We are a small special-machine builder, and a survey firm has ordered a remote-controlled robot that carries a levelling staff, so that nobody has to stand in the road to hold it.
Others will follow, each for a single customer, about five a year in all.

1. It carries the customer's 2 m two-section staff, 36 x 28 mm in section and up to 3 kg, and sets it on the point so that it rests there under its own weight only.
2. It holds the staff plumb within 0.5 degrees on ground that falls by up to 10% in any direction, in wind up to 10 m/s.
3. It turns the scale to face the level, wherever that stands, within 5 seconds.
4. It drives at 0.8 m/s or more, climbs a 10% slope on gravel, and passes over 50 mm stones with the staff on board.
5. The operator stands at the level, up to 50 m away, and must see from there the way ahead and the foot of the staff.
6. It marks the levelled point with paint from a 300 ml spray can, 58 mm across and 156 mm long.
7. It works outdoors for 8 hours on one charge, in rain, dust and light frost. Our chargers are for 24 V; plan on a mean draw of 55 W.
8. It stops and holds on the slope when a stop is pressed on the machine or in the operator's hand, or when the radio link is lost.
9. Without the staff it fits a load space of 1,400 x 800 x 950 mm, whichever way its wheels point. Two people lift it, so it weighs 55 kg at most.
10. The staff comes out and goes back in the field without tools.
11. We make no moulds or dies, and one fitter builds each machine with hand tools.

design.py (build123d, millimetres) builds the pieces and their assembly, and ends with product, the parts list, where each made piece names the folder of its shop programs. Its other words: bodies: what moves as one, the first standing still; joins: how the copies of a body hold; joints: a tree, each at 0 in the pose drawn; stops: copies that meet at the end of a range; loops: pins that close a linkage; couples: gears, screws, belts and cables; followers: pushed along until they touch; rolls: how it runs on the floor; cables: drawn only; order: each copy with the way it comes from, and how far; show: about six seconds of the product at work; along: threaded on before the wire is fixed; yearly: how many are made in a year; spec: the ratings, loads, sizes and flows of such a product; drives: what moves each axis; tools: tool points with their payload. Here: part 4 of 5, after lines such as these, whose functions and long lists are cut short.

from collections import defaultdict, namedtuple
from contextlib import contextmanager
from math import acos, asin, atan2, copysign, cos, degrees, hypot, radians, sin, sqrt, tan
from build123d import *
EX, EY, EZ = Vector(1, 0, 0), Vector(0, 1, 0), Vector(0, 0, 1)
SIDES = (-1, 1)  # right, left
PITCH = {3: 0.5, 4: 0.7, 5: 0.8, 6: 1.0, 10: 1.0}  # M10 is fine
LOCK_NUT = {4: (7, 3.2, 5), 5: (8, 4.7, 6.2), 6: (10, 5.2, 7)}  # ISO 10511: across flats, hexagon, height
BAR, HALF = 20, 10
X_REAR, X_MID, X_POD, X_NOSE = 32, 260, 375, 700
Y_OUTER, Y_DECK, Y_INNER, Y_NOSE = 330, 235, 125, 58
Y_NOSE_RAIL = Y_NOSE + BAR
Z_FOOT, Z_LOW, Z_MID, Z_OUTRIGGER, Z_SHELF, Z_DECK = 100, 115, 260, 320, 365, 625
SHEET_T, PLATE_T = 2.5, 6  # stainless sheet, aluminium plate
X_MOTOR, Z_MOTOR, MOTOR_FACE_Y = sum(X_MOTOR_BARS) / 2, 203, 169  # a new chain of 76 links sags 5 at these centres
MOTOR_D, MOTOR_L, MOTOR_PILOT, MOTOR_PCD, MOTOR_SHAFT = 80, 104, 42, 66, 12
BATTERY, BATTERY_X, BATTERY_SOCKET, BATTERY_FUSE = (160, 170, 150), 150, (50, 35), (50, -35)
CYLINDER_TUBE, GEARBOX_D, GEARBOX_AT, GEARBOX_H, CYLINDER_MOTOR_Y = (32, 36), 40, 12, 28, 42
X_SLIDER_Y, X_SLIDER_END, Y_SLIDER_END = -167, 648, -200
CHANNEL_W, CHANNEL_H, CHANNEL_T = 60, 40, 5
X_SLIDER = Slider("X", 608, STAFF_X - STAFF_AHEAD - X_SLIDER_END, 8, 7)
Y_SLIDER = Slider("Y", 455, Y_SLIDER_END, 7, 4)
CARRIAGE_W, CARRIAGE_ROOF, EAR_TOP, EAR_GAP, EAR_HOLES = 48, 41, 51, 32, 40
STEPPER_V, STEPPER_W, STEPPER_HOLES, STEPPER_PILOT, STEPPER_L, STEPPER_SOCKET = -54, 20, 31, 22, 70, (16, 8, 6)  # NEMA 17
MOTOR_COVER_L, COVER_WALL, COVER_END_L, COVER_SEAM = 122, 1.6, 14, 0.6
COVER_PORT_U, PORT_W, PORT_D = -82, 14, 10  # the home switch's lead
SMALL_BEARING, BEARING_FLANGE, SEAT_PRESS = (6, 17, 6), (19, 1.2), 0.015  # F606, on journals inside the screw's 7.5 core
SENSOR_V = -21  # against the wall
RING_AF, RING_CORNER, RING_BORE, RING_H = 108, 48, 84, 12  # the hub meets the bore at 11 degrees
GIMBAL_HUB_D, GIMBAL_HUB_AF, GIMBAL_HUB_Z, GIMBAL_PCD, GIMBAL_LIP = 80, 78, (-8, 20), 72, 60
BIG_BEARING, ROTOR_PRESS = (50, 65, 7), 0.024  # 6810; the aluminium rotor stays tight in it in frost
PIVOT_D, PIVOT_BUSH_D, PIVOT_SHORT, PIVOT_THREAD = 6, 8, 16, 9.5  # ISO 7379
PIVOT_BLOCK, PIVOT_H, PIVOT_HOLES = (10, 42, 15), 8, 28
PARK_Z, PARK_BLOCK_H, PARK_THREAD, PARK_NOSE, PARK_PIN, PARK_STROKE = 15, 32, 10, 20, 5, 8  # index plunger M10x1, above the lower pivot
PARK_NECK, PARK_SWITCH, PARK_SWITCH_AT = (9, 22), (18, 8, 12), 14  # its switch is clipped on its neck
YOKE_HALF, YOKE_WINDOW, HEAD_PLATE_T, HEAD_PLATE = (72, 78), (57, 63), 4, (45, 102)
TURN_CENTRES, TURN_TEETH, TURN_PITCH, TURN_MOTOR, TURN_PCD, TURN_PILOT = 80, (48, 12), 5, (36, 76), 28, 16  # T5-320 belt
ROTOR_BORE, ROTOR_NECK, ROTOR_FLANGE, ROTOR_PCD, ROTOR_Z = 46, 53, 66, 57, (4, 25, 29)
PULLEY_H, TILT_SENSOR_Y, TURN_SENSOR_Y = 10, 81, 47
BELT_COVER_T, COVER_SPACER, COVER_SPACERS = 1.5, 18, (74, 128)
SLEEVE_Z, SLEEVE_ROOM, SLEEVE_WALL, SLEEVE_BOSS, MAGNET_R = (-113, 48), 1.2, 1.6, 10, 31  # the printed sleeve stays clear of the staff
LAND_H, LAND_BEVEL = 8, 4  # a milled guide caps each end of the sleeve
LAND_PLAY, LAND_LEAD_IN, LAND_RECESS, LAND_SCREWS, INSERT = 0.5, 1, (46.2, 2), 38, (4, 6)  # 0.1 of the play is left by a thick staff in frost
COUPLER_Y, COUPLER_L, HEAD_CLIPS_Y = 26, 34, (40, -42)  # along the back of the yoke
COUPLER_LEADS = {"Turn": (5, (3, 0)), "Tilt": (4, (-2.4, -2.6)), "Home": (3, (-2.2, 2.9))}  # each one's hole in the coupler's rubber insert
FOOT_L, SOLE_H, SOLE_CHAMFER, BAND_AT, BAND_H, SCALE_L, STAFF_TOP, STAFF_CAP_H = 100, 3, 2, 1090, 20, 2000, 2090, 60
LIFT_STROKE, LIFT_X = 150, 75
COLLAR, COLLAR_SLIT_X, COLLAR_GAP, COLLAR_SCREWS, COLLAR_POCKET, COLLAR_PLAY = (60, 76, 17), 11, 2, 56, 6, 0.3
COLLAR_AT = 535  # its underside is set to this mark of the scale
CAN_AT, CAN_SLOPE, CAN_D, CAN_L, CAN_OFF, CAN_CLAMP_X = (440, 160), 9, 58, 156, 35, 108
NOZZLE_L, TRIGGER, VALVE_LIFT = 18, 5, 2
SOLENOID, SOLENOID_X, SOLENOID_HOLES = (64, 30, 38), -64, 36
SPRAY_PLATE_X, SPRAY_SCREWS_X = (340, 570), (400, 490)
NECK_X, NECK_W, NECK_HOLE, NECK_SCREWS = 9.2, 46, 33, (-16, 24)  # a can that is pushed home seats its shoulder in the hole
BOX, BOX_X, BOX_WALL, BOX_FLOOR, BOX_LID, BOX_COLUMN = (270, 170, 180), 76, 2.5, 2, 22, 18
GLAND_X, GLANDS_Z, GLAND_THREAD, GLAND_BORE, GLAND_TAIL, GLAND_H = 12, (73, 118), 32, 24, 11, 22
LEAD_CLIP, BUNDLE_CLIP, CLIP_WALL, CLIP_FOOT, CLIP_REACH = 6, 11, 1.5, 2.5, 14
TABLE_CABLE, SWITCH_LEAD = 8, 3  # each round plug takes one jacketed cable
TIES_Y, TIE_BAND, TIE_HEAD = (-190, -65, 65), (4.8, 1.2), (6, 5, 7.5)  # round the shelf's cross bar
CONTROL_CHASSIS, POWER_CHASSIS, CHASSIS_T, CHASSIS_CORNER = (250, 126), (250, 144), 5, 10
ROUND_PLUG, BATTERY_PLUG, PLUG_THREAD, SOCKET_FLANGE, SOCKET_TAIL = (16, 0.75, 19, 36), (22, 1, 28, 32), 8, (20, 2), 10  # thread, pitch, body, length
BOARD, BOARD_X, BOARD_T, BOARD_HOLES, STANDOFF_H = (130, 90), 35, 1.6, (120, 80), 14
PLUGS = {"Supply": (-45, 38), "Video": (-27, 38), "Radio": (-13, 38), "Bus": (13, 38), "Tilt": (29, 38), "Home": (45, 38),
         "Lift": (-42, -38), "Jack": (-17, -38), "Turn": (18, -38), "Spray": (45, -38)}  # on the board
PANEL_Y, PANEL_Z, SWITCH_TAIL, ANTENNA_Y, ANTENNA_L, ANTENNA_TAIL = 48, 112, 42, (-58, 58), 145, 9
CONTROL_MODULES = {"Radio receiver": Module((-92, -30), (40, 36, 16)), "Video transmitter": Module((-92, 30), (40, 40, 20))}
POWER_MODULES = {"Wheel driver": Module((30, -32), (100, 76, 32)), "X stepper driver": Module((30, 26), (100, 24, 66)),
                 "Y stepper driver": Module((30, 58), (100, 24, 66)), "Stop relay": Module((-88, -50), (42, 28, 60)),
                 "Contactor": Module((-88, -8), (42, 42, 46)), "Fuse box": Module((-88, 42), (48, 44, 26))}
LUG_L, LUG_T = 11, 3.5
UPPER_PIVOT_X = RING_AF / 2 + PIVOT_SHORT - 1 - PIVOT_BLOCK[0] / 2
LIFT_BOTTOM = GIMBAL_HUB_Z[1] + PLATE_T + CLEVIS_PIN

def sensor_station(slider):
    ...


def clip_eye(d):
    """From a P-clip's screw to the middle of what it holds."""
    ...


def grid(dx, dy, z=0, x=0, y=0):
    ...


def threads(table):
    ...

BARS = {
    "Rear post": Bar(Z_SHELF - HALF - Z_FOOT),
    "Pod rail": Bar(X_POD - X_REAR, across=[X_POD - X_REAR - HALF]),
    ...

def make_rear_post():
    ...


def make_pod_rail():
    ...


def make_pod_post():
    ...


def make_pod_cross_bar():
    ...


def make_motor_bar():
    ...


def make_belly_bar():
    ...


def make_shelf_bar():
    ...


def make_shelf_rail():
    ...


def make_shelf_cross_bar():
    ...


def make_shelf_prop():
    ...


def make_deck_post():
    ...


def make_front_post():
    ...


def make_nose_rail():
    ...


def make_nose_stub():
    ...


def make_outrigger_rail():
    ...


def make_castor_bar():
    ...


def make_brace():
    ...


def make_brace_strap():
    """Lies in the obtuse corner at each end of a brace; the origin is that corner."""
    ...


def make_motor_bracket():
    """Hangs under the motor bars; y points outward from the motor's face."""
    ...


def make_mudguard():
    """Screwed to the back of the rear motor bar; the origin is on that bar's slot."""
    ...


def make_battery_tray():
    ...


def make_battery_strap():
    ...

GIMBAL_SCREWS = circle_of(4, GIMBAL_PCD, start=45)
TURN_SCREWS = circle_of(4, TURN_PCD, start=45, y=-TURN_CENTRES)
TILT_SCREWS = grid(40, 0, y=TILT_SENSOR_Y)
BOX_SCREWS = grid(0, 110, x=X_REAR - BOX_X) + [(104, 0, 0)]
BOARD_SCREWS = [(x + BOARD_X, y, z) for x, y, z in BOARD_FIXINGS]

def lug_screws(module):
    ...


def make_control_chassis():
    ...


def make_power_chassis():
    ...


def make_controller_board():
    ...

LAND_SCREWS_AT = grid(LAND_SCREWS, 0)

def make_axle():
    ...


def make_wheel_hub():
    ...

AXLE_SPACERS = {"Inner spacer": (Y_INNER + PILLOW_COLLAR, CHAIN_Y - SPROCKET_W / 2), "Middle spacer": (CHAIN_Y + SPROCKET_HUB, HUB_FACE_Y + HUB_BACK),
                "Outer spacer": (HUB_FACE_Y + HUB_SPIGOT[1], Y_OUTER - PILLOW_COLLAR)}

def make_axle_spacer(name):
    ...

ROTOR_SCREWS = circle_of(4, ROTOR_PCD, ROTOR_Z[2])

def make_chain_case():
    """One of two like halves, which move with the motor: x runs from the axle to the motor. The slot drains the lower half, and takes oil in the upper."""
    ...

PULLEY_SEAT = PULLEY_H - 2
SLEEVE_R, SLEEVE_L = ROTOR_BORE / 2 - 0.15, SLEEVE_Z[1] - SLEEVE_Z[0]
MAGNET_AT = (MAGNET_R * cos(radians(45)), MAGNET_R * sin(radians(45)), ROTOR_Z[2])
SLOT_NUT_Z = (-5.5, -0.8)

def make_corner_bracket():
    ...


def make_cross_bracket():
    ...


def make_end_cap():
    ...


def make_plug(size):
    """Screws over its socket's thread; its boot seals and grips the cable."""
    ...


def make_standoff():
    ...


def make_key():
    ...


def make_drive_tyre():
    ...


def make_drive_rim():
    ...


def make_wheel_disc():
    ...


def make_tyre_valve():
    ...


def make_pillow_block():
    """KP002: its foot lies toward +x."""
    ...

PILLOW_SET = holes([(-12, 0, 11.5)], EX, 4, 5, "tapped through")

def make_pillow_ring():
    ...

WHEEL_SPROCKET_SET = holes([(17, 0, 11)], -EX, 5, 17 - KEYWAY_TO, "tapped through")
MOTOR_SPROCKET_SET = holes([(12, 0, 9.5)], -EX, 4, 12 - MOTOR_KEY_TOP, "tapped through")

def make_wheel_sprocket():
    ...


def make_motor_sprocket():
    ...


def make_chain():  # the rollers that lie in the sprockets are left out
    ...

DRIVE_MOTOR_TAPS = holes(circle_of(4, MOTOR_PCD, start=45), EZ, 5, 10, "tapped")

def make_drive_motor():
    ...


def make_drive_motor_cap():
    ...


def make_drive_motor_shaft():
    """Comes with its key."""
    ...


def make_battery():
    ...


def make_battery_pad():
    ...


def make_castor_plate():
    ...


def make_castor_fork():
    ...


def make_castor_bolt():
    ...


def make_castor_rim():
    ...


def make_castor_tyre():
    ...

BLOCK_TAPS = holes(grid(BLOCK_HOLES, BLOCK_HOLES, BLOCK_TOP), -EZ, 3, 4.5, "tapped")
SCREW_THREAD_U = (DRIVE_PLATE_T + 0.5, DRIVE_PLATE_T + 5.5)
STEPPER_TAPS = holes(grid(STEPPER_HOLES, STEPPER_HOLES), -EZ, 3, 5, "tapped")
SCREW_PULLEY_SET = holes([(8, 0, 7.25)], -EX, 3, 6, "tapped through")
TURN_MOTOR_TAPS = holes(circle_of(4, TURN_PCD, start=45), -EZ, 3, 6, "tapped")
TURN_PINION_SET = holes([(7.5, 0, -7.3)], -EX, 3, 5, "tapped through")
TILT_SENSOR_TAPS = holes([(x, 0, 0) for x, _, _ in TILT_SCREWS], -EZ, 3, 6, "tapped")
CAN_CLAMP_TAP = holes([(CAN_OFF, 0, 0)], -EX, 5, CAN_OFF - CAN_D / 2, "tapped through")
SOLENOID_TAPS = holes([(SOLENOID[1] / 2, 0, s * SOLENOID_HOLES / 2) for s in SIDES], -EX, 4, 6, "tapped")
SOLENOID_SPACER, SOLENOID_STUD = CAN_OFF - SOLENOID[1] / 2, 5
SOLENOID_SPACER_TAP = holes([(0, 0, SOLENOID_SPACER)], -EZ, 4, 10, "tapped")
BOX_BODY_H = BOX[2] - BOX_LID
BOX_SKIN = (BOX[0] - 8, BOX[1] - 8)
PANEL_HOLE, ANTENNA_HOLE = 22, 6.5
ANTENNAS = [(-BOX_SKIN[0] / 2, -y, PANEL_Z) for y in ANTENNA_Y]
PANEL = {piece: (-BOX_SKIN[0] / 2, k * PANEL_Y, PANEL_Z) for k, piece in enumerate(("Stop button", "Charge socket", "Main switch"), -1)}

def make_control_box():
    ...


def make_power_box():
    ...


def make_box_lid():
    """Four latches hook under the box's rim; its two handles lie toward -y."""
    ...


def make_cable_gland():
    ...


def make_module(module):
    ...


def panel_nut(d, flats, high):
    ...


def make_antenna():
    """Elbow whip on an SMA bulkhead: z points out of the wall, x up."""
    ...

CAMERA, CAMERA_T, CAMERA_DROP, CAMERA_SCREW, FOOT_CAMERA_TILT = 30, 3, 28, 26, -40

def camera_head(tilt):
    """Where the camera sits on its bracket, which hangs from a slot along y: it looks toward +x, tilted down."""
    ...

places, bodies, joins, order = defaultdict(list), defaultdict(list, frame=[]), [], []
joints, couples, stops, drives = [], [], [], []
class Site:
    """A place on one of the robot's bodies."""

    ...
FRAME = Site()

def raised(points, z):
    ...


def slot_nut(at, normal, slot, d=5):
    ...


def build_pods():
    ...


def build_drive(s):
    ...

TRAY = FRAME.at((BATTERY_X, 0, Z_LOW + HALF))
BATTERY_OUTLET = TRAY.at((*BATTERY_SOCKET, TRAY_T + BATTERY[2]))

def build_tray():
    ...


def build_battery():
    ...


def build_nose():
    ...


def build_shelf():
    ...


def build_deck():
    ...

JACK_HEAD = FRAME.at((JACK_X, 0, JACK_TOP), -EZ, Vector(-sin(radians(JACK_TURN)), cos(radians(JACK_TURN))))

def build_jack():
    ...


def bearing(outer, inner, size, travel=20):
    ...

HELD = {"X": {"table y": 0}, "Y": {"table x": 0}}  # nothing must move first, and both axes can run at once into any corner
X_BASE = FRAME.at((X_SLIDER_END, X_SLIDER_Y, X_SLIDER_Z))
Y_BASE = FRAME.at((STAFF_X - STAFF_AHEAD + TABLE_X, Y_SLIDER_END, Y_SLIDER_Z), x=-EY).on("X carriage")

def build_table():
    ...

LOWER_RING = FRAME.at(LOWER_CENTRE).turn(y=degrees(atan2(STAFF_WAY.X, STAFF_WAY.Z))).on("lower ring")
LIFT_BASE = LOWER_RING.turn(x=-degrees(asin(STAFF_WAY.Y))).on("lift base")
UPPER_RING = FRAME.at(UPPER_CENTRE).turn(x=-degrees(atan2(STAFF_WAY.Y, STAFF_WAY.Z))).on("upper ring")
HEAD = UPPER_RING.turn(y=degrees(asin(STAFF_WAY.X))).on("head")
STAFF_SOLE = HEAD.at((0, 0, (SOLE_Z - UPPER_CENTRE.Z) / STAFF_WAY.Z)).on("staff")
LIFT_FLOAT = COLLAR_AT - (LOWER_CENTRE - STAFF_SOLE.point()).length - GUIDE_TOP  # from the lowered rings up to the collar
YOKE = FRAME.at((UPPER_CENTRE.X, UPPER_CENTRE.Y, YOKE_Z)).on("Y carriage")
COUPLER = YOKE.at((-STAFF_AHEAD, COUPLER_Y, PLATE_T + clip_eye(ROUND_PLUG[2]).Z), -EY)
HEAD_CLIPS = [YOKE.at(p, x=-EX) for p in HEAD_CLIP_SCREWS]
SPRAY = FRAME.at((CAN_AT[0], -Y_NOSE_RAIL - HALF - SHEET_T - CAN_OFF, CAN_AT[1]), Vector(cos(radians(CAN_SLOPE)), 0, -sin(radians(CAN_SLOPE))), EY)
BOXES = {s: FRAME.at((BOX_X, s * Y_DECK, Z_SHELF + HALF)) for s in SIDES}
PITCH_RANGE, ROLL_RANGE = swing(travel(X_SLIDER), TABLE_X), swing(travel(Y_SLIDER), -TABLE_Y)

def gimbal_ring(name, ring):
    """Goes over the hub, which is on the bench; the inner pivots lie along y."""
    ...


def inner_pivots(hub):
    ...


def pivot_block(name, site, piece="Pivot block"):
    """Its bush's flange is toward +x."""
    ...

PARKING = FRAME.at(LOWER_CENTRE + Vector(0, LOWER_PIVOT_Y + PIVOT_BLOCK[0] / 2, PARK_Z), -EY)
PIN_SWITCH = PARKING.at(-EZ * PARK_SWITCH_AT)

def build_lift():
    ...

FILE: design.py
def build_head(ears):
    yoke = YOKE
    yoke.at((0, 0, PLATE_T + PIVOT_H)).joint("upper roll", "hinge", UPPER_RING.body, EX, range=ROLL_RANGE, after=HELD["Y"])
    UPPER_RING.joint("upper pitch", "hinge", HEAD.body, EY, range=PITCH_RANGE, after=HELD["X"])
    rotor = HEAD.joint("staff turn", "hinge", "rotor")  # without end: no lead goes to it
    # On a level road. The staff can sink by the float into a hollow, and has no stop but its collar and the road
    rotor.joint("staff slide", "slide", "staff", range=[0, round(LIFT_STROKE - LIFT_FLOAT) + 5])
    yoke.put("Yoke plate")
    ears.screws(grid(EAR_HOLES, EAR_HOLES, PLATE_T), EZ, 4, 16, "Button")
    for s in SIDES:
        block = yoke.at((s * UPPER_PIVOT_X, 0, PLATE_T), x=EX * s)
        pivot_block(f"upper pivot {s + 2}", block)
        block.screws(grid(0, PIVOT_HOLES, PIVOT_BLOCK[2]), EZ, 5, 20, "Button")
    plate = HEAD.at((0, 0, GIMBAL_HUB_Z[1]))
    motor = plate.at((0, -TURN_CENTRES, 0))
    shaft = motor.joint("turn motor", "hinge", "turn motor shaft")
    ends = [rotor.at(EZ * z, EZ * s) for z, s in zip(SLEEVE_Z, SIDES)]
    with HEAD.group("head", travel=SLEEVE_L):
        HEAD.put("Gimbal hub")
        rings = [bearing(HEAD.at(p), rotor.at(p), "Rotor bearing") for p in (EZ * (GIMBAL_HUB_Z[1] - k * BIG_BEARING[2]) for k in (2, 1))]
        gimbal_ring("upper ring", UPPER_RING)
        inner_pivots(HEAD)
        plate.put("Head plate")
        plate.screws(raised(GIMBAL_SCREWS, HEAD_PLATE_T), EZ, 3, 12)
        tube = rotor.put("Rotor")
        joins.extend([inner, tube, "press"] for _, inner in rings)
        with rotor.group("staff pulley", travel=SLEEVE_L):
            big = rotor.put("Staff pulley")
            joins.append([rotor.at(Vector(MAGNET_AT) + EZ * 0.2).put("Home magnet", -EZ, 10), big, "glue"])
            joins.extend([end.at(p).put("Insert", travel=10), big, "press"] for end in ends for p in LAND_SCREWS_AT)
        rotor.screws(raised(ROTOR_SCREWS, ROTOR_Z[2] + PULLEY_SEAT), EZ, 3, 12, "Button")
        parts = motor.step([motor.copy("Turn motor"), shaft.copy("Turn motor shaft")], -EZ)
        plate.screws(raised(TURN_SCREWS, HEAD_PLATE_T), EZ, 3, 8, "Button")
        level = ROTOR_Z[2] + PULLEY_H / 2
        pinion = shaft.at((0, 0, level - GIMBAL_HUB_Z[1]))
        small = pinion.put("Turn pinion")
        pinion.set_screw(TURN_PINION_SET[0], 5, 2.5)
        band = HEAD.at((0, 0, level), x=-EY).put("Turn belt", in_place="wound")  # endless: it goes on with the pinion
        plate.at((0, TILT_SENSOR_Y, HEAD_PLATE_T), -EZ).put("Inclinometer", -EZ)
        plate.screws(TILT_SCREWS, -EZ, 3, 8, "Button")
        plate.at((0, TURN_SENSOR_Y, HEAD_PLATE_T)).put("Turn switch")
        plate.at((0, TURN_SENSOR_Y, HEAD_PLATE_T + 8)).screw("Button", 3, 12)
        for p in grid(*COVER_SPACERS, HEAD_PLATE_T):
            plate.at(p).put("Cover spacer")
        cover = plate.at(EZ * (HEAD_PLATE_T + COVER_SPACER))
        cover.put("Belt cover")
        cover.screws(grid(*COVER_SPACERS, BELT_COVER_T), EZ, 3, 25, "Button")
        for end in ends:  # both guides are tightened with a length of staff through them
            end.put("Staff guide")
            end.screws(raised(LAND_SCREWS_AT, LAND_H), EZ, 3, 12, "Button")
    for s in SIDES:
        UPPER_RING.at(EX * s * (RING_AF / 2 + PIVOT_SHORT), EX * s).put("Short pivot screw", travel=26)
    with COUPLER.group("coupler", EY):
        coupler = COUPLER.put("Round coupler")
        joins.append([HEAD_CLIPS[0].put("Coupler clip", EY), coupler, "clamp"])
    COUPLER.put("Round plug", travel=12)
    HEAD_CLIPS[1].put("Cable clip", travel=10)
    for clip in HEAD_CLIPS:
        clip.at(EZ * CLIP_FOOT).screw("Button", 5, 8)
    couples.append({"follows": "turn motor", "drive": "staff turn", "between": [small, big], "belt": band})
    drives.append({"joint": "staff turn", "by": parts, "rated": 1.5, "peak": 3, "speed": 45})


def build_staff():
    """The collar goes on from both sides once the staff stands, and comes off before it is drawn out."""
    sole, collar = STAFF_SOLE, STAFF_SOLE.at(EZ * (COLLAR_AT + COLLAR[2] / 2))
    sections = [sole.copy(piece) for piece in ("Lower staff", "Upper staff", "Staff foot")]
    sole.step([*sections, sole.at(EZ * BAND_AT).copy("Staff band"), sole.at(EZ * (STAFF_TOP - STAFF_CAP_H)).copy("Staff cap")], travel=850)
    with collar.group("collar", -EX):
        fork = collar.put("Staff collar")
        for p in grid(0, COLLAR_SCREWS, x=COLLAR_POCKET - COLLAR[0] / 2):
            collar.at(p, -EX).put("Lock nut M4", travel=10)
    collar.put("Collar cap", EX)
    joins.append([fork, sections[0], "clamp"])
    for p in grid(0, COLLAR_SCREWS, x=COLLAR[0] / 2):
        collar.at(p, EX).put("Wing screw", travel=70)


def build_spray():
    plate = FRAME.at((0, -Y_NOSE_RAIL - HALF, 0), -EY, EX)
    seats = [(x, Z_LOW, 0) for x in SPRAY_SCREWS_X]
    for p in seats:
        slot_nut(plate.point(p), -EY, EX)
    solenoid = SPRAY.at((0, 0, SOLENOID_X))
    plunger = solenoid.joint("spray trigger", "slide", "plunger", range=[0, TRIGGER])
    nozzle = SPRAY.joint("spray valve", "slide", "nozzle", range=[0, VALVE_LIFT])
    with FRAME.group("spray unit", path=[-EY * 3, EZ * 25, EX * 60, -EY * 150]):
        plate.put("Spray plate")
        neck = SPRAY.at((CAN_OFF, 0, 0), -EX, EZ)
        neck.put("Neck bracket")
        for p in grid(0, NECK_SCREWS[1], SHEET_T, NECK_SCREWS[0]):
            neck.at(p).screw("Button", 4, 12)
            neck.at(Vector(p) - EZ * 2 * SHEET_T, -EZ).put("Lock nut M4", travel=10)
        with solenoid.group("solenoid", -EX):
            parts = solenoid.step([solenoid.copy("Solenoid"), plunger.copy("Plunger")])
            for hole in SOLENOID_TAPS:
                solenoid.at(hole.at, EX).put("Solenoid spacer", travel=10)
        solenoid.screws([(CAN_OFF + SHEET_T, 0, hole.at.Z) for hole in SOLENOID_TAPS], EX, 4, 10, "Button")
        clamp = SPRAY.at((0, 0, CAN_CLAMP_X)).put("Can clamp", -EX)
        SPRAY.at((CAN_OFF + SHEET_T, 0, CAN_CLAMP_X), EX).screw("Button", 5, 8)
    plate.screws(raised(seats, SHEET_T), EZ, 5, 8, "Button")
    can = SPRAY.step([SPRAY.copy("Spray can"), nozzle.copy("Spray nozzle")], travel=140)[0]
    joins.append([clamp, can, "clamp"])
    drives.append({"joint": "spray trigger", "by": parts, "rated": 30, "peak": 50, "speed": 50})


def build_box(s, name, modules):
    box, floor = BOXES[s], BOX_FLOOR + CHASSIS_T
    for p in BOX_SCREWS:
        slot_nut(box.point(p), EZ, EY if p[0] < 0 else EX)
    box.put(f"{name} box", path=[EZ * 3, EY * s * 200])
    plate = box.at((0, 0, BOX_FLOOR))
    with plate.group(f"{name.lower()} chassis", path=[EZ * 180, EY * s * 200]):
        sheet = plate.put(f"{name} chassis")
        if name == "Control":
            joins.extend([plate.at(p).put("Standoff", -EZ, 20), sheet, "press"] for p in BOARD_SCREWS)
    box.screws(raised(BOX_SCREWS, floor), EZ, 5, 12)  # set in sealant, which is not drawn
    for piece, module in modules.items():
        box.at((*module.at, floor)).put(piece, travel=170)
        box.screws(raised(lug_screws(module), floor + LUG_T), EZ, 4, 8, "Button")
    if name == "Control":
        plate.at((BOARD_X, 0, STANDOFF_H)).put("Controller board", travel=170)
        plate.screws(raised(BOARD_SCREWS, STANDOFF_H + BOARD_T), EZ, 3, 6, "Button")
    fittings = [(p, "Antenna", "Antenna nut") for p in ANTENNAS] if name == "Control" else [(p, piece, "Panel nut") for piece, p in PANEL.items()]
    for p, piece, nut in fittings:
        box.at(p, -EX, EZ).put(piece, travel=50)
        box.at(Vector(p) + EX * BOX_WALL, EX).put(nut, travel=45)
    for z in GLANDS_Z:
        gland = box.at((GLAND_X, -s * BOX_SKIN[1] / 2, z), -EY * s)
        gland.put("Cable gland", travel=15)
        gland.at(-EZ * BOX_WALL, -EZ).put("Gland nut", travel=10)


def close_up():
    """When every lead is in: the lids go on from the sides, under the deck, and the battery is plugged in."""
    for s, name in zip(SIDES, ("Control", "Power")):
        joins.append([BOXES[s].at(EZ * BOX_BODY_H, x=EX * s).put("Box lid", path=[EZ * 18, EY * 200]), f"{name} box-1", "snap"])
    BATTERY_OUTLET.put("Battery plug", travel=12)


CAMERAS = {"Front camera": FRAME.at((X_NOSE, -135, Z_DECK - HALF)),
           "Foot camera": FRAME.at((X_MID, 0, Z_LOW - HALF), -EZ)}  # it stands on the belly bar and looks in under the gimbal


def build_camera(piece, tilt):
    site = CAMERAS[piece]
    slot_nut(site.point(EY * CAMERA_SCREW), site.way(-EZ), EY)
    site.step([Site(site.place * camera_head(tilt)).copy(piece)], path=[-EZ * 3, EX * 50])
    site.at((0, CAMERA_SCREW, -CAMERA_T), -EZ).screw("Cap", 5, 8)


NOSE_CLIPS = [FRAME.at((x, Y_NOSE_RAIL + HALF, Z_LOW), EY, EZ) for x in (400, 545)]
BEARER_CLIPS = [FRAME.at((x, X_SLIDER_Y, Z_DECK - HALF), -EZ, EY) for x in (350, 500)]
DECK_CLIPS = [FRAME.at((x, -Y_DECK, Z_DECK + HALF), EZ, EY) for x in (295, 125)]


def build_clips(piece, sites):
    for site in sites:
        slot_nut(site.point(), site.way(), EX)
        site.put(piece, travel=10)
        site.at(EZ * CLIP_FOOT).screw("Button", 5, 8)


def build_ties():
    for y, piece in zip(TIES_Y, ("Cable tie", "Cable tie", "Lead tie")):
        joins.append([FRAME.at((X_MID, y, Z_SHELF), EY).put(piece, in_place="tied"), "Shelf cross bar-1", "tie"])


build_pods()
build_tray()
for side in SIDES:
    build_drive(side)
build_nose()
build_battery()
build_camera("Foot camera", FOOT_CAMERA_TILT)
build_shelf()
build_box(-1, "Control", CONTROL_MODULES)
build_box(1, "Power", POWER_MODULES)
build_lift()
build_spray()
build_deck()
build_camera("Front camera", 0)
build_jack()
build_clips("Lead clip", NOSE_CLIPS)
build_clips("Bundle clip", BEARER_CLIPS)
build_clips("Twin clip", DECK_CLIPS)
build_head(build_table())
build_staff()
build_ties()
close_up()


# ================================================================ electrics, inside the boxes
# A lead ends at its plug or terminal; the lugs and plugs inside the boxes are not drawn
# Rails
#   Battery 24 V (29 V full), 30 A: the pack's own 30 A fuse and keyed plug, fuse box, main switch; 4 mm2 red and black, returns on the negative bus
#   Charge 29 V, 8 A:       charge socket through its 10 A fuse to the battery rail, ahead of the main switch; 1.5 mm2
#   Drive 24 V, 20 A peak:  battery rail through the contactor; 4 mm2 to the wheel driver
#   Table 24 V, 8 A:        drive rail through a 10 A fuse; 1.5 mm2 to the stepper drivers
#   Board drive 24 V, 4 A:  table rail through the supply link (3 x 1.5 mm2) and F1 5 A time-lag; three bridges and the solenoid
#   Control 24 V, 2.5 A:    main switch through the 3 A fuse; 0.75 mm2 to the stop relay
#   Logic 24 V, 0.5 A:      control rail through the supply link and F2 1 A time-lag
#   12 V, 1 A and 5 V, 1 A: converters U4 and U5 on the logic rail
# Stop
#   The stop relay drops when the stop button is pressed, or its own hand transmitter is pressed or out of range; neither path needs the controller.
#   It stays dropped, also at switch-on, until the transmitter's reset key is pressed.
#   Contact 1 feeds the contactor's coil. Contact 2 feeds the wheel driver's enable input and the supply of its brake outputs, 4 mm,
#   so the bridges open and the brakes close even if the motors feed the drive rail downhill. The controller senses the drive rail.
# Parking pin
#   Its switch feeds the enable inputs of both stepper drivers from the table rail, 3 mm, and only while the pin is drawn right back:
#   a pin left in, or a broken lead, keeps the table dead without the controller, which reads that state from the drivers and tells the handset.
# Loads and inputs
#   Wheel motors, 10 A peak, with Hall encoders and brakes: wheel driver and its brake outputs, one 8 mm hybrid cable each
#   X and Y steppers, 2 A, with encoders, and home switches: stepper drivers and their home inputs, one jacketed 8 mm cable of 13 cores each, to a round plug;
#     under the motor cover, the socket's tails plug into the stepper, 6 mm, and onto the switch's lead, 3 mm
#   The three drivers: RS-485 from J2, 5 mm, looped through
#   Lift and jack cylinders, limited to 2.4 A, with potentiometers: bridges U1 and U2, J3 and J4, 6 mm
#   Turn motor with encoder: bridge U3, J5, 5 mm; turn home switch: J8, 3 mm; inclinometer: RS-485 and 5 V, J7, 4 mm;
#     these three leads end in the sealed coupler on the yoke, and go on as one jacketed 8 mm cable of 13 cores, which fans out inside the control box
#   Spray solenoid, 1 A: Q1 with its flyback diode, J6, 4 mm
#   Radio receiver: 5 V, J9, whose status line sends "plumb", faults and the battery's voltage back to the operator's handset
#   Video transmitter: 12 V, J10; both cameras: the transmitter's inputs, 4 mm; antennas: 3 mm coax
# Plugs on the controller
#   J1 supply: JST VH 3; J6 spray: XH 2; J10 video: XH 3; J9 radio: XH 4; J3 lift and J4 jack, with like pins: XH 5; J5 turn: XH 6
#   J8 home: JST PH 3; J2 drivers' bus: PH 4; J7 inclinometer: PH 5; their cores are 0.2 mm2, and the two RS-485 leads have a screen on pin 1
cables, SWEEP = [], 60
BLACK_LEAD, RED_LEAD, GREY_LEAD, WHITE_LEAD = "black rubber", "#c0281e rubber", "#7c8186 rubber", "#e8e8e4 rubber"


def corners(way):
    return [p if isinstance(p, Site) else FRAME.at(p) for p in way]


def cable(d, finish, *way):
    """Runs from corner to corner, each rounded as widely as its legs allow."""
    sites = corners(way)
    legs = [b.point() - a.point() for a, b in zip(sites, sites[1:])]
    turns = [0, *(tan(radians(a.get_angle(b) / 2)) for a, b in zip(legs, legs[1:])), 0]
    through = [[sites[0].body, sites[0].point(), legs[0].normalized()]]
    for k, site in enumerate(sites[1:-1], 1):
        radius = min(SWEEP, *((legs[j].length - 1) / (turns[j] + turns[j + 1] or 1) for j in (k - 1, k)))
        for leg, sign in ((legs[k - 1].normalized(), -1), (legs[k].normalized(), 1)):
            point = site.point() + leg * sign * radius * turns[k]
            if (point - through[-1][1]).length > 3:
                through.append([site.body, point, leg])
    if (sites[-1].point() - through[-1][1]).length < 3:
        through.pop()
    cables.append({"d": d, "finish": finish, "through": through + [[sites[-1].body, sites[-1].point(), legs[-1].normalized()]]})


def lane(trunk, x, z):
    """One lead's place in a bundle that starts through a gland, along y."""
    sites, shift = corners(trunk), Vector(x, 0, z)
    ways = [(b.point() - a.point()).normalized() for a, b in zip(sites, sites[1:])]
    beside = []
    for site, before, after in zip(sites, ways[:1] + ways, ways + ways[-1:]):
        mitre = (before + after).normalized()
        beside.append(FRAME.at(site.point() + shift - before * shift.dot(mitre) / before.dot(mitre)).on(site.body))
        shift -= mitre * 2 * shift.dot(mitre)
    return beside


def gland_way(s, row):
    """From inside a box to outside it."""
    return [BOXES[s].at((GLAND_X, -s * (BOX_SKIN[1] / 2 + out), GLANDS_Z[row])) for out in (-44, -GLAND_TAIL, GLAND_H, 58)]


def terminal(name, x=0, y=0, rise=36):
    """On top of a module, and the corner above it."""
    s, module = (1, POWER_MODULES[name]) if name in POWER_MODULES else (-1, CONTROL_MODULES[name])
    top = BOXES[s].at((module.at[0] + x, module.at[1] + y, BOX_FLOOR + CHASSIS_T + module.size[2]))
    return [top, top.at(EZ * rise)]


def plug(name, rise=45):
    seat = BOXES[-1].at((BOARD_X + PLUGS[name][0], PLUGS[name][1], BOX_FLOOR + STANDOFF_H + BOARD_T))
    return [seat, seat.at(EZ * rise)]


def tail(s, at, length, y=0, z=0, out=32):
    """Behind a fitting in a box's rear wall."""
    return [BOXES[s].at(Vector(at) + Vector(length + x, y, z)) for x in (0, out)]


def clipped(clips, d, across=0):
    """Straight through a row of clips, and a little beyond them."""
    first, last = (clip.point(clip_eye(d) + EX * across) for clip in clips)
    beyond = (last - first).normalized()
    return [first - beyond * 45, first - beyond * 8, last + beyond * 8, last + beyond * 45]


PLUG_END = SOCKET_FLANGE[1] + ROUND_PLUG[3]


def wire_power_box():
    stop, charge, switch = PANEL.values()
    cable(5, RED_LEAD, *terminal("Fuse box", -4, 17), (22, 305, 450), *tail(1, switch, SWITCH_TAIL, y=6, out=40)[::-1])
    cable(5, RED_LEAD, *tail(1, switch, SWITCH_TAIL, y=-4), (19, 246, 472), *terminal("Contactor", -12, 13, 42)[::-1])
    cable(4, RED_LEAD, *terminal("Contactor", -18, 14, 16), *terminal("Fuse box", -18, -9, 36)[::-1])
    cable(4, RED_LEAD, *terminal("Contactor", -3, 14, 16), *terminal("Fuse box", -3, -9, 36)[::-1])
    for y, finish in ((5, RED_LEAD), (-3, BLACK_LEAD)):
        cable(3, finish, *tail(1, charge, SWITCH_TAIL, y=y, z=3, out=16), (3, 268 + y, 478), *terminal("Fuse box", -12, y + 4, 60)[::-1])
        cable(2.5, finish, *terminal("Fuse box", 5 + y, -17, 50), *terminal("Stop relay", 5 + y, 9, 16)[::-1])
        cable(2.5, finish, *tail(1, stop, SWITCH_TAIL, y=y, out=22), *terminal("Stop relay", 17, y - 2, 20)[::-1])
    cable(2.5, RED_LEAD, *terminal("Stop relay", -16, 9, 10), *terminal("Contactor", -16, -13, 24)[::-1])
    cable(2.5, BLACK_LEAD, *terminal("Contactor", 18, -15, 10), *terminal("Fuse box", 21, -19, 30)[::-1])
    cable(4, GREY_LEAD, *terminal("Stop relay", 8, -10, 15), *terminal("Wheel driver", -42, -26, 43)[::-1])
    cable(5, RED_LEAD, *terminal("Contactor", 12, 8, 22), *terminal("Wheel driver", -42, 14, 36)[::-1])
    cable(5, BLACK_LEAD, *terminal("Fuse box", 20, -11, 30), *terminal("Wheel driver", -42, 30, 24)[::-1])
    for y, finish in ((-2, BLACK_LEAD), (4, RED_LEAD)):
        cable(3, finish, *terminal("Fuse box", 20, y, 54), *terminal("X stepper driver", -42, y + 2, 14)[::-1])
    for x, finish in ((44, RED_LEAD), (38, BLACK_LEAD)):
        cable(3, finish, *terminal("X stepper driver", x, 3, 18), *terminal("Y stepper driver", x, -3, 18)[::-1])
    for first, second, rise in (("Wheel driver", "X stepper driver", 52), ("X stepper driver", "Y stepper driver", 18)):
        cable(4, GREY_LEAD, *terminal(first, 30, 3, rise), *terminal(second, 30, -3, 18)[::-1])


def wire_control_box():
    for antenna, module, name in zip(ANTENNAS, ("Video transmitter", "Radio receiver"), ("Video", "Radio")):
        cable(3, BLACK_LEAD, *tail(-1, antenna, ANTENNA_TAIL, out=18), *terminal(module, -12)[::-1])
        cable(3, GREY_LEAD, *terminal(module, 14, 12, 14), (66, -215, 412), *plug(name, 22)[::-1])
    inner, outer = gland_way(-1, 1), gland_way(1, 1)
    link = [*inner, (105, 0, 455), *outer[::-1]]
    cable(7, BLACK_LEAD, *plug("Supply", 45), (60, -255, 450), (72, -255, 492), *lane(link, -7, -3), (55, 250, 505), *terminal("Fuse box", 13, -3, 44)[::-1])
    cable(5, GREY_LEAD, *plug("Bus", 70), *lane(link, 0, -8), *terminal("Wheel driver", 20, 4, 45)[::-1])


def wire_drives():
    trunk = [*gland_way(1, 0), (150, 60, 400), (185, 55, 350)]
    for s, finish, x in ((-1, RED_LEAD, -6), (1, BLACK_LEAD, 0)):
        pole = BATTERY_OUTLET.at((3 * s, 0, BATTERY_PLUG[3]))
        cable(5, finish, *terminal("Fuse box", 14 + 6 * s, 17, 70 + 4 * s), (60 + 5 * s, 240, 472 + 4 * s), *lane(trunk, x, 7)[:-1], pole.at(EZ * 40), pole)
    for s in SIDES:
        way, gland = lane(trunk, 4.5 * s, -4), Vector(X_MOTOR + MOTOR_D / 2 - 2, s * (MOTOR_FACE_Y + 76), Z_MOTOR)
        foot = way[0].point()
        cable(8, BLACK_LEAD, (foot.X, foot.Y, terminal("Wheel driver")[0].point().Z), *way, (225, s * 65, 305), (320, s * 65, 295), (335, s * 85, 225),
              gland + Vector(36, -s * 60, 10), gland + EX * 36, gland)


TABLE_TRUNK = [*gland_way(1, 1), (150, 50, 420), (215, -70, 392), (245, -130, 450), (290, -190, 555), (375, -262, 590), (382, -262, 650)]


def along_deck(side):
    """Through the deck's clips, then up in a loop that rolls along with the X carriage."""
    run = clipped(DECK_CLIPS, 2 * TABLE_CABLE, side * TABLE_CABLE / 2)
    return [run[0] + EX * 2.5 * side, *run[1:], *(FRAME.at(p).on(Y_BASE.body) for p in ((70, run[-1].Y, 738), (170, run[-1].Y + 8, 746)))]


def wire_table():
    boot, pins, low = -MOTOR_COVER_L - PLUG_END, SOCKET_TAIL - MOTOR_COVER_L, STEPPER_W - 4
    loop_y = [*along_deck(1), Y_BASE.at((boot - 42, -125, 32))]
    for slider, base, finish, x, place, run in ((X_SLIDER, X_BASE, BLACK_LEAD, -10, (7.5, -2), []), (Y_SLIDER, Y_BASE, GREY_LEAD, -18, (1, 5), loop_y)):
        cable(TABLE_CABLE, finish, *terminal(f"{slider.name} stepper driver", x, 0, 50), *lane(TABLE_TRUNK, *place), *run, *(base.at((u, STEPPER_V, STEPPER_W)) for u in (boot - 38, boot)))
        cable(6, finish, *(base.at((u, STEPPER_V, STEPPER_W + 1)) for u in (pins, -STEPPER_L - STEPPER_SOCKET[2])))
        inside = [(pins, STEPPER_V, low), (COVER_PORT_U + 1, STEPPER_V, low - 1), *((COVER_PORT_U + 1.5, v, PORT_W) for v in (SENSOR_V - 12, SENSOR_V))]
        cable(SWITCH_LEAD, finish, *map(base.at, [*inside, (sensor_station(slider) + 12, SENSOR_V, CHANNEL_T + 6)]))


def through_ties(d, first, last):
    """Straight along the back of the shelf's cross bar, from one tie to another, with room for a bend at each end."""
    return [(X_MID - HALF - d / 2, y, Z_SHELF) for y in (first + 42, first + TIE_BAND[0] / 2, last - TIE_BAND[0] / 2, last - 29)]


def wire_head():
    """Its cable runs beside the Y slider's; a clip on the yoke takes the loop's pull, and the coupler's gland that of the three leads, which flex with the gimbal."""
    fan = BOXES[-1].at((BOARD_X + 15, -38, 70))
    for name in ("Tilt", "Home"):
        cable(COUPLER_LEADS[name][0], BLACK_LEAD, *plug(name, 30), fan.at((0, 25, -10)), fan)
    eye = HEAD_CLIPS[1].at(clip_eye(TABLE_CABLE))
    tied = through_ties(TABLE_CABLE, TIES_Y[1], TIES_Y[0])
    cable(TABLE_CABLE, GREY_LEAD, *plug("Turn", 90), *lane(gland_way(-1, 1), 7.6, -2.5), (170, -15, 470), *tied, Vector(tied[-1]) + EZ * 90,
          *lane(TABLE_TRUNK, -7.5, 5)[-3:], *along_deck(-1), eye.at((70, 110, 0)), eye.at(EY * 60), eye.at(-EY * 10),
          COUPLER.at(EZ * (ROUND_PLUG[3] + 7)), COUPLER.at(EZ * ROUND_PLUG[3]))
    side, top = GIMBAL_HUB_Z[1] - TURN_MOTOR[1] + 5, GIMBAL_HUB_Z[1] + HEAD_PLATE_T
    to_tilt, to_home = ([HEAD.at((x - 22, y, z)), HEAD.at((x, y, z))] for x, y, z in ((-26, TILT_SENSOR_Y, top + 6), (-12, TURN_SENSOR_Y, top + 4)))
    to_motor = [*map(YOKE.at, [(-82, 82, 17), (-84, 5, 30), (-78, -64, 26)]), *map(HEAD.at, [(-38, -74, 6), (-38, -TURN_CENTRES, side), (2 - TURN_MOTOR[0] / 2, -TURN_CENTRES, side)])]
    for name, out, way in (("Turn", 22, to_motor), ("Tilt", 44, [YOKE.at((-80, 104, 42)), *to_tilt]), ("Home", 34, [YOKE.at((-100, 84, 48)), YOKE.at((-72, 47, 48)), *to_home])):
        d, at = COUPLER_LEADS[name]
        cable(d, BLACK_LEAD, *(COUPLER.at((*at, -COUPLER_L - z)) for z in (0, out)), *way)


def wire_parking():
    cable(2.5, GREY_LEAD, *terminal("X stepper driver", 18, 3, 18), *terminal("Y stepper driver", 18, -3, 18)[::-1])
    cable(SWITCH_LEAD, BLACK_LEAD, *terminal("X stepper driver", 4, 0, 24), *lane(gland_way(1, 0), 6.5, 6), (170, 100, 425), *through_ties(SWITCH_LEAD, TIES_Y[2], TIES_Y[2]),
          (246, 36, 310), (345, 72, 290), (350, 79, 200), *(PIN_SWITCH.at(-EX * (PARK_SWITCH[0] + x)) for x in (35, 0)))


def wire_nose():
    upper = [*gland_way(-1, 1), (240, -110, 575)]
    lower = [*gland_way(-1, 0), (170, -85, 390), (215, -70, 335)]
    cable(6, BLACK_LEAD, *plug("Jack", 100), *lane(upper, 0, 1), *clipped(BEARER_CLIPS, BUNDLE_CLIP, 2.2), *(JACK_HEAD.at((0, -y, 26)) for y in (90, 20)))
    cable(4, BLACK_LEAD, *terminal("Video transmitter", 10, -2, 98), *lane(upper, -4, 6), *clipped(BEARER_CLIPS, BUNDLE_CLIP, -3.2), *(CAMERAS["Front camera"].at((-x, 0, -CAMERA_DROP)) for x in (70, CAMERA / 2)))
    cable(4, BLACK_LEAD, *terminal("Video transmitter", 10, -12, 50), *lane(lower, -6, 3), (238, -56, 292), *(CAMERAS["Foot camera"].at((0, y, -CAMERA_DROP)) for y in (55, CAMERA / 2)))
    cable(4, WHITE_LEAD, *plug("Spray", 60), *lane(lower, 6, 3), (340, -82, 312), (396, -118, 285), *(SPRAY.at((0, SOLENOID[2] / 2 + y, SOLENOID_X + 20)) for y in (40, 0)))
    gland = LIFT_BASE.at((LIFT_X + 20, CYLINDER_MOTOR_Y, LIFT_BOTTOM + 26))
    cable(6, BLACK_LEAD, *plug("Lift", 52), *lane(lower, 0, -5), (258, -40, 325), (262, 55, 262), *clipped(NOSE_CLIPS, LEAD_CLIP), (625, 50, 165), gland.at(EX * 75), gland)


for wire in (wire_power_box, wire_control_box, wire_drives, wire_table, wire_head, wire_parking, wire_nose):
    wire()

# ================================================================ parts list
PROFILE, PLATE, SHEET, STAINLESS, ACETAL = "aluminium 6063-T6", "aluminium 6061-T6", "aluminium 5052-H32", "stainless steel 304", "acetal (POM)"
SILVER, BLACK = "anodised aluminium", "black plastic"


def made(material, finish, *names):
    return {name: {"folder": name.lower().replace(" ", "_"), "material": material, "finish": finish} for name in names}


def bought(name, finish, material, grams=None, taps=(), **words):
    return {"bought": name, "finish": finish, "material": material, **({"grams": grams} if grams else {}), **({"threads": threads(taps)} if taps else {}), **words}


def thread(male, d, pitch, start, end, at=(0, 0)):
    return [{"male": male, "d": d, "pitch": pitch, "from": [*at, start], "to": [*at, end]}]


WHEEL = "11 inch pneumatic wheel 90/65-6.5, knobbed tyre"
GEARMOTOR = "brushless geared motor 24 V 100 W, ratio 20:1, 150 rpm, 5.2 N m, Hall encoder, spring brake"
CASTOR = "swivel castor with sealed ball bearings, pneumatic wheel 4.10/3.50-4"
PILLOW = "sealed pillow block ball bearing KP002, 15 mm"
JACK = "linear actuator 24 V 30 W, stroke 100, 750 N, self-locking screw, potentiometer, limit switches, suppressed motor"
LIFT = "linear actuator 24 V 20 W, stroke 150, 200 N, self-locking screw, potentiometer, limit switches, suppressed motor"
STEPPER = "closed-loop stepper motor NEMA 17, 24 V 2 A, 0.45 N m, with encoder"
TURN = "geared DC motor 36 mm, 24 V 6 W, ratio 139:1, 35 rpm, 0.8 N m, with encoder, suppressed"
LEVELLING_STAFF = "telescopic levelling staff 2 m, two sections, with steel shoe"
CAN = "marking spray can 300 ml with sprung all-attitude valve and side nozzle"
INDEX = "index plunger M10x1, pin 5, stroke 8, spring and rest position, with sealed 24 V position switch"
PUSH = "push solenoid 24 V 24 W, 30 N, stroke 5, with return spring"

pieces = {
    **made(PROFILE, SILVER, *BARS, "Brace", "X channel", "Y channel"),
    **made(SHEET, "aluminium", "Brace strap", "Motor bracket", "Mudguard", "Battery tray", "Battery strap", "Belt lid", "Belt cover", "X cover strip", "Y cover strip", "Control chassis", "Power chassis"),
    **made(PLATE, SILVER, "Jack hanger", "Slider foot", "Cross plate", "Yoke plate", "Head plate", "Lift base", "Lift web", "Idle plate", "Carriage", "Gimbal ring",
           "Gimbal hub", "Pivot block", "Clevis", "Lift arm", "Leg guide", "Wheel hub", "Rotor", "Jack leg", "Gimbal shelf", "Parking block", "Cylinder saddle", "Saddle cap"),
    **made(PLATE, "#30364a paint", "Drive plate"),
    **made(STAINLESS, "stainless steel", "Jack plate", "Spray plate", "Neck bracket", "Axle", "Stop post"),
    **made(ACETAL, "#c4ccd2 plastic", "Foot guide", "Guide ring"),
    **made(ACETAL, "#7fb2e5 plastic", "Staff guide"),
    **made("PA12", "#30364a plastic", "Belt case"),
    **made("PA12", BLACK, "Chain case"),
    **made("PA12", "#b4b4ae plastic", "Motor cover"),
    **made("PA12", "#dcdeda plastic", "Cover base"),

    **made("PA12", "#b4c4d2 plastic", "Staff pulley"),
    **made("PA12", "#1f6fd6 plastic", "Staff collar", "Collar cap"),
    **made("FR4", "green", "Controller board"),
    "Corner bracket": bought("die-cast corner bracket 2028 with slot tabs", "aluminium", "aluminium A380"),
    "Cross bracket": bought("die-cast corner bracket 2028, short leg, one slot tab", "aluminium", "aluminium A380"),
    "End cap": bought("end cap for 20 x 20 profile", "#e6e8ea plastic", "ASA"),
    **{f"Slot nut M{d}": bought(f"hammer nut M{d} with leaf spring, slot 6", "stainless steel", STAINLESS, threads=thread(False, d, PITCH[d], *SLOT_NUT_Z)) for d in (3, 5)},
    **{f"Lock nut M{d}": {"bought": f"ISO10511 M{d}", "finish": "stainless steel"} for d in LOCK_NUT},
    **{f"Flange screw M5x{n}": bought(f"flanged button head screw M5x{n}, nylon patch", "stainless steel", STAINLESS, threads=thread(True, 5, 0.8, 0, -n)) for n in (8, 12)},
    "Drive tyre": bought(WHEEL, "black rubber", "rubber NR", 1100),
    "Drive rim": bought(WHEEL, "polished aluminium", "aluminium A356", 420),
    "Wheel disc": bought(WHEEL, "black paint", "aluminium A356", 300),
    "Tyre valve": bought(WHEEL, "chrome", "brass C360", 5),
    "Drive motor": bought(GEARMOTOR, "black paint", "steel", 2100, DRIVE_MOTOR_TAPS),
    "Drive motor cap": bought(GEARMOTOR, "aluminium", "aluminium A380", 90),
    "Drive motor shaft": bought(GEARMOTOR, "steel", "steel"),
    "Motor sprocket": bought("sprocket ANSI 35, 11 teeth, bore 12 with keyway", "zinc steel", "steel C45", taps=MOTOR_SPROCKET_SET),
    "Wheel sprocket": bought("sprocket ANSI 35, 25 teeth, bore 15 with keyway", "zinc steel", "steel C45", taps=WHEEL_SPROCKET_SET),
    "Chain": bought("roller chain ANSI 35, 76 links with connecting link", "blackened steel", "steel", 240),
    "Key": bought("parallel key DIN 6885 A 5x5x20", "stainless steel", STAINLESS),
    **{name: bought(f"spacer sleeve 20 x 15.2 x {end - start:g}", "aluminium", "aluminium") for name, (start, end) in AXLE_SPACERS.items()},
    "Pillow block": bought(PILLOW, "zinc", "zinc", 70),
    "Pillow ring": bought(PILLOW, "steel", "steel", 35, PILLOW_SET),
    "Battery": bought("lithium-ion battery 24 V 30 Ah, 7 cells in series, at least 24 Ah at -5 C, 4 kg, sealed case 160 x 170 x 150, BMS protection, thermistor, 30 A fuse, keyed socket", BLACK, "ABS", 4000,
                      threads=thread(True, *BATTERY_PLUG[:2], BATTERY[2], BATTERY[2] + PLUG_THREAD, BATTERY_SOCKET)),
    "Battery plug": bought("keyed battery plug, 2 poles 40 A, IP67", BLACK, "PA6", 35, threads=thread(False, *BATTERY_PLUG[:2], 0, PLUG_THREAD)),
    "Battery pad": bought("self-adhesive foam strip 30 x 3", "black rubber", "foam"),
    "Castor plate": bought(CASTOR, "zinc steel", "steel", 450),
    "Castor fork": bought(CASTOR, "zinc steel", "steel", 750),
    "Castor bolt": bought(CASTOR, "zinc steel", "steel", 230),
    "Castor rim": bought(CASTOR, "zinc steel", "steel", 600),
    "Castor tyre": bought(CASTOR, "black rubber", "rubber NR", 750),
    "Jack cylinder": bought(JACK, SILVER, "aluminium", 800),
    "Jack rod": bought(JACK, "stainless steel", STAINLESS, 120),
    "Lift cylinder": bought(LIFT, SILVER, "aluminium", 850),
    "Lift rod": bought(LIFT, "stainless steel", STAINLESS, 150),
    "Leg bush": bought("flanged plain bearing 25x28x12, iglidur G", "dark grey plastic", "PA6-GF30"),
    "Pivot bush": bought("flanged plain bearing 6x8x10, iglidur G", "dark grey plastic", "PA6-GF30"),
    "Jack pad": bought("rubber foot 32 x 14 with moulded-in washer", "black rubber", "rubber EPDM"),
    "Short pivot screw": bought("shoulder screw ISO 7379 6x16 M5, thread lock", "stainless steel", STAINLESS, threads=thread(True, 5, 0.8, -PIVOT_SHORT, -PIVOT_SHORT - PIVOT_THREAD)),
    "Index plunger": bought(INDEX, "stainless steel", STAINLESS, threads=thread(True, PARK_THREAD, PITCH[PARK_THREAD], 0, PARK_NOSE)),
    "Index pin": bought(INDEX, BLACK, STAINLESS, 10),
    "Pin switch": bought(INDEX, BLACK, "PBT-GF30", 6),
    "X rail": bought("profile rail MGN15, 310 long, stainless", "stainless steel", "stainless steel 420"),
    "Y rail": bought("profile rail MGN15, 270 long, stainless", "stainless steel", "stainless steel 420"),
    "Rail block": bought("preloaded ball guide block MGN15H with wipers", "stainless steel", "stainless steel 420", 92, BLOCK_TAPS),
    "Buffer": bought("ring buffer 20 x 12 x 4, polyurethane", "black rubber", "TPU"),
    **{f"{s.name} lead screw": bought(f"lead screw Tr10x2, {s.length} long, ends machined, with preloaded nut", "stainless steel", STAINLESS, threads=thread(True, SMALL_BEARING[0], 0.75, *SCREW_THREAD_U)) for s in (X_SLIDER, Y_SLIDER)},
    **{f"{s.name} lead nut": bought(f"lead screw Tr10x2, {s.length} long, ends machined, with preloaded nut", "bronze", "phosphor bronze") for s in (X_SLIDER, Y_SLIDER)},
    "Screw bearing outer ring": bought("sealed flanged ball bearing F606-2RS 6x17x6", "steel", "bearing steel 100Cr6"),
    "Screw bearing inner ring": bought("sealed flanged ball bearing F606-2RS 6x17x6", "steel", "bearing steel 100Cr6"),
    "Bearing spacer": bought("spacer ring 9 x 6.1 x 2.4", "stainless steel", STAINLESS),
    "Bearing nut": {"bought": "ISO4035 M6x0.75, thread lock", "finish": "stainless steel"},
    "Stepper": bought(STEPPER, "black paint", "steel", 430, STEPPER_TAPS),
    "Stepper shaft": bought(STEPPER, "steel", "steel"),
    "Screw pulley": bought("timing pulley GT2, 20 teeth, bore 5", "aluminium", "aluminium", taps=SCREW_PULLEY_SET),
    "Screw belt": bought("toothed belt GT2, 150 x 6", "black rubber", "rubber CR"),
    "Home sensor": bought("inductive home switch 24 V, 2 mm, 8 x 8", BLACK, "PBT-GF30", 8),
    "Turn switch": bought("Hall home switch 24 V, 2 mT, 8 x 8", BLACK, "PBT-GF30", 8),
    "Support spacer": bought("spacer sleeve 6 x 3.2 x 47", "aluminium", "aluminium"),
    "Guide spacer": bought("spacer sleeve 6 x 3.2 x 36", "dark grey paint", "aluminium"),
    "Cover spacer": bought("spacer sleeve 6 x 3.2 x 18", "aluminium", "aluminium"),
    "Solenoid spacer": bought("hexagon spacer M4 x 20, male and female, thread lock", "stainless steel", STAINLESS, threads=thread(True, 4, 0.7, 0, -SOLENOID_STUD) + threads(SOLENOID_SPACER_TAP)),
    "Rotor bearing outer ring": bought("sealed ball bearing 6810-2RS C3 50x65x7", "steel", "bearing steel 100Cr6", 32),
    "Rotor bearing inner ring": bought("sealed ball bearing 6810-2RS C3 50x65x7", "steel", "bearing steel 100Cr6", 20),
    "Home magnet": {"bought": "MAGNET 6x3"},
    "Insert": {"bought": f"INSERT M3x{INSERT[1]}"},
    "Turn motor": bought(TURN, "zinc steel", "steel", 280, TURN_MOTOR_TAPS),
    "Turn motor shaft": bought(TURN, "steel", "steel"),
    "Turn pinion": bought("timing pulley T5, 12 teeth, bore 6", "aluminium", "aluminium", taps=TURN_PINION_SET),
    "Turn belt": bought("toothed belt T5, 320 x 7, polyurethane", "#2f9c7c rubber", "TPU"),
    "Inclinometer": bought("two-axis inclinometer sensor 5 V, +-30 deg, RS-485", "aluminium", "aluminium", 45, TILT_SENSOR_TAPS),
    "Lower staff": bought(LEVELLING_STAFF, "#e8e8e0 paint", "aluminium"),
    "Upper staff": bought(LEVELLING_STAFF, "#eceef0 paint", "aluminium"),
    "Staff band": bought(LEVELLING_STAFF, BLACK, "PA6"),
    "Staff cap": bought(LEVELLING_STAFF, BLACK, "PA6"),
    "Staff foot": bought(LEVELLING_STAFF, "#c9a42c paint", "steel"),
    "Wing screw": bought("wing screw M4x60", "white plastic", STAINLESS, 9, threads=thread(True, 4, 0.7, 0, -60)),
    "Spray can": bought(CAN, "white paint", "tinplate", 300),
    "Spray nozzle": bought(CAN, "#c0281e plastic", "PP", 4),
    "Can clamp": bought("band clamp 58 mm with M5 boss", "stainless steel", STAINLESS, 35, CAN_CLAMP_TAP),
    "Solenoid": bought(PUSH, "#8f8460 paint", "steel", 330, SOLENOID_TAPS),
    "Plunger": bought(PUSH, "steel", "steel", 45),
    "Control box": bought("weatherproof box 270 x 170 x 180, drilled for antennas", "white plastic", "ASA"),
    "Power box": bought("weatherproof box 270 x 170 x 180, drilled for switches", "white plastic", "ASA"),
    "Box lid": bought("latched lid for weatherproof box 270 x 170", "white plastic", "ASA"),  # its gasket, and those of the panel fittings, are not drawn
    "Cable gland": bought("cable gland M32x1.5 with split multi-hole insert and sealing washer", BLACK, "PA6", threads=thread(True, GLAND_THREAD, 1.5, 0, -GLAND_TAIL)),
    "Gland nut": bought("gland nut M32x1.5", BLACK, "PA6", threads=thread(False, GLAND_THREAD, 1.5, 0, 7)),
    "Lead clip": bought("P-clip for a 6 mm cable", BLACK, "PA6"),
    "Bundle clip": bought("P-clip for an 11 mm bundle", BLACK, "PA6"),
    "Cable clip": bought("P-clip for an 8 mm cable", BLACK, "PA6"),
    "Twin clip": bought("P-clip for a 16 mm bundle", BLACK, "PA6"),
    "Coupler clip": bought("P-clip for 19 mm", BLACK, "PA6"),
    **{name: bought("cable tie 4.8 x 160, weatherproof", BLACK, "PA6") for name in ("Cable tie", "Lead tie")},
    "Cable bush": bought("cable bush for a 10 mm hole in a 5 mm wall", "black rubber", "rubber EPDM"),
    "Round socket": bought("keyed panel socket M16, 14 poles 3 A, IP67", "nickel", "zinc", 14,
                           threads=thread(True, *ROUND_PLUG[:2], 0, -SOCKET_TAIL) + thread(True, *ROUND_PLUG[:2], SOCKET_FLANGE[1], SOCKET_FLANGE[1] + PLUG_THREAD)),
    "Socket nut": bought("panel nut M16x0.75", "nickel", "brass C360", threads=thread(False, *ROUND_PLUG[:2], 0, 3)),
    "Round plug": bought("keyed cable plug M16, 14 poles 3 A, IP67, with sealing strain relief for one 8 mm cable", "dark grey plastic", "PA6", 18, threads=thread(False, *ROUND_PLUG[:2], 0, PLUG_THREAD)),
    "Round coupler": bought("keyed cable socket M16, 14 poles 3 A, IP67, closed shell, gland with three-hole insert 5, 4 and 3 mm", "dark grey plastic", "PA6", 18,
                            threads=thread(True, *ROUND_PLUG[:2], 0, PLUG_THREAD)),
    "Standoff": {"bought": f"STANDOFF M3x{STANDOFF_H}"},
    "Radio receiver": bought("2.4 GHz radio receiver 5 V with failsafe and telemetry", BLACK, "ABS", 20),
    "Video transmitter": bought("5.7 GHz video transmitter 12 V 4 W, two inputs", "aluminium", "aluminium", 45),
    "Wheel driver": bought("dual brushless motor driver 24 V 2 x 15 A, RS-485, enable input, brake outputs with their own supply", "black paint", "aluminium", 320),
    "X stepper driver": bought("closed-loop stepper driver 24 V 3 A, RS-485, home and enable inputs", "black paint", "aluminium", 170),
    "Y stepper driver": bought("closed-loop stepper driver 24 V 3 A, RS-485, home and enable inputs, second address", "black paint", "aluminium", 170),
    "Stop relay": bought("wireless emergency stop receiver 24 V with safety relay, two contacts 6 A, input for a button, manual reset", "#d8b020 plastic", "PA6", 90),
    "Contactor": bought("DC contactor 24 V 50 A with coil diode", BLACK, "PA6-GF30", 120),
    "Fuse box": bought("fuse box with negative bus and blade fuses 10 A, 10 A and 3 A", BLACK, "PA6-GF30", 80),
    "Stop button": bought("emergency stop button 22 mm, 24 V 3 A", "#c0281e plastic", "PA6", 45, threads=thread(True, PANEL_HOLE, 1, 0, -14)),
    "Main switch": bought("rotary main switch 22 mm, 24 V 40 A", BLACK, "PA6", 50, threads=thread(True, PANEL_HOLE, 1, 0, -14)),
    "Charge socket": bought("keyed charge socket 22 mm with cap, 2 poles 30 V 10 A", BLACK, "PA6", 25, threads=thread(True, PANEL_HOLE, 1, 0, -14)),
    "Panel nut": bought("panel nut M22x1", BLACK, "PA6", threads=thread(False, PANEL_HOLE, 1, 0, 6)),
    "Antenna": bought("whip antenna with SMA bulkhead", BLACK, "TPU", 20, threads=thread(True, 6.35, 0.706, 0, -ANTENNA_TAIL)),
    "Antenna nut": bought("SMA nut 1/4-36", "brass", "brass C360", threads=thread(False, 6.35, 0.706, 0, 2)),
    "Front camera": bought("camera 12 V 1 W on tilt bracket, wide lens", BLACK, "PC", 45),
    "Foot camera": bought("camera 12 V 1 W on tilt bracket, close lens", BLACK, "PC", 45),
}
STANDARD = {"Cap": "ISO4762", "Button": "ISO7380", "Set": "ISO4026"}
pieces |= {name: {"bought": f"{STANDARD[name.split()[0]]} {name.split()[-1]}, nylon patch", "finish": "stainless steel"} for name in places if " screw M" in name and name not in pieces}


def copies(name, piece):
    return [place * piece for place in places[name]]


if __name__ == "__main__":
    assembly = Compound(children=[
        *copies("Shelf bar", make_shelf_bar()),  # Shelf bar
        *copies("End cap", make_end_cap()),  # End cap
        *copies("Rear post", make_rear_post()),  # Rear post
        *copies("Corner bracket", make_corner_bracket()),  # Corner bracket
        *copies("Pod rail", make_pod_rail()),  # Pod rail
        *copies("Pod cross bar", make_pod_cross_bar()),  # Pod cross bar
        *copies("Pod post", make_pod_post()),  # Pod post
        *copies("Belly bar", make_belly_bar()),  # Belly bar
        *copies("Cross bracket", make_cross_bracket()),  # Cross bracket
        *copies("Shelf prop", make_shelf_prop()),  # Shelf prop
        *copies("Motor bar", make_motor_bar()),  # Motor bar
        *copies("Battery tray", make_battery_tray()),  # Battery tray
        *copies("Motor bracket", make_motor_bracket()),  # Motor bracket
        *copies("Drive motor", make_drive_motor()),  # Drive motor
        *copies("Drive motor cap", make_drive_motor_cap()),  # Drive motor cap
        *copies("Drive motor shaft", make_drive_motor_shaft()),  # Drive motor shaft
        *copies("Motor sprocket", make_motor_sprocket()),  # Motor sprocket
        *copies("Mudguard", make_mudguard()),  # Mudguard
        *copies("Axle", make_axle()),  # Axle
        *copies("Key", make_key()),  # Key
        *copies("Wheel hub", make_wheel_hub()),  # Wheel hub
        *copies("Drive tyre", make_drive_tyre()),  # Drive tyre
        *copies("Drive rim", make_drive_rim()),  # Drive rim
        *copies("Wheel disc", make_wheel_disc()),  # Wheel disc
        *copies("Tyre valve", make_tyre_valve()),  # Tyre valve
        *copies("Wheel sprocket", make_wheel_sprocket()),  # Wheel sprocket
        *copies("Inner spacer", make_axle_spacer("Inner spacer")),  # Inner spacer
        *copies("Middle spacer", make_axle_spacer("Middle spacer")),  # Middle spacer
        *copies("Outer spacer", make_axle_spacer("Outer spacer")),  # Outer spacer
        *copies("Pillow block", make_pillow_block()),  # Pillow block
        *copies("Pillow ring", make_pillow_ring()),  # Pillow ring
        *copies("Chain", make_chain()),  # Chain
        *copies("Chain case", make_chain_case()),  # Chain case
        *copies("Nose rail", make_nose_rail()),  # Nose rail
        *copies("Nose stub", make_nose_stub()),  # Nose stub
        *copies("Front post", make_front_post()),  # Front post
        *copies("Outrigger rail", make_outrigger_rail()),  # Outrigger rail
        *copies("Brace", make_brace()),  # Brace
        *copies("Brace strap", make_brace_strap()),  # Brace strap
        *copies("Castor bar", make_castor_bar()),  # Castor bar
        *copies("Castor plate", make_castor_plate()),  # Castor plate
        *copies("Castor fork", make_castor_fork()),  # Castor fork
        *copies("Castor bolt", make_castor_bolt()),  # Castor bolt
        *copies("Castor rim", make_castor_rim()),  # Castor rim
        *copies("Castor tyre", make_castor_tyre()),  # Castor tyre
        *copies("Battery", make_battery()),  # Battery
        *copies("Battery pad", make_battery_pad()),  # Battery pad
        *copies("Battery strap", make_battery_strap()),  # Battery strap
        *copies("Battery plug", make_plug(BATTERY_PLUG)),  # Battery plug
        *copies("Shelf cross bar", make_shelf_cross_bar()),  # Shelf cross bar
        *copies("Shelf rail", make_shelf_rail()),  # Shelf rail
        *copies("Deck post", make_deck_post()),  # Deck post
        *copies("Control box", make_control_box()),  # Control box
        *copies("Control chassis", make_control_chassis()),  # Control chassis
        *copies("Standoff", make_standoff()),  # Standoff
        *copies("Radio receiver", make_module(CONTROL_MODULES["Radio receiver"])),  # Radio receiver
        *copies("Video transmitter", make_module(CONTROL_MODULES["Video transmitter"])),  # Video transmitter
        *copies("Controller board", make_controller_board()),  # Controller board
        *copies("Antenna", make_antenna()),  # Antenna
        *copies("Antenna nut", panel_nut(6.35, 8, 2)),  # Antenna nut
        *copies("Cable gland", make_cable_gland()),  # Cable gland
        *copies("Gland nut", panel_nut(GLAND_THREAD, 41, 7)),  # Gland nut
        *copies("Box lid", make_box_lid()),  # Box lid
        *copies("Power box", make_power_box()),  # Power box
        *copies("Power chassis", make_power_chassis()),  # Power chassis
        *copies("Wheel driver", make_module(POWER_MODULES["Wheel driver"])),  # Wheel driver
        *copies("X stepper driver", make_module(POWER_MODULES["X stepper driver"])),  # X stepper driver
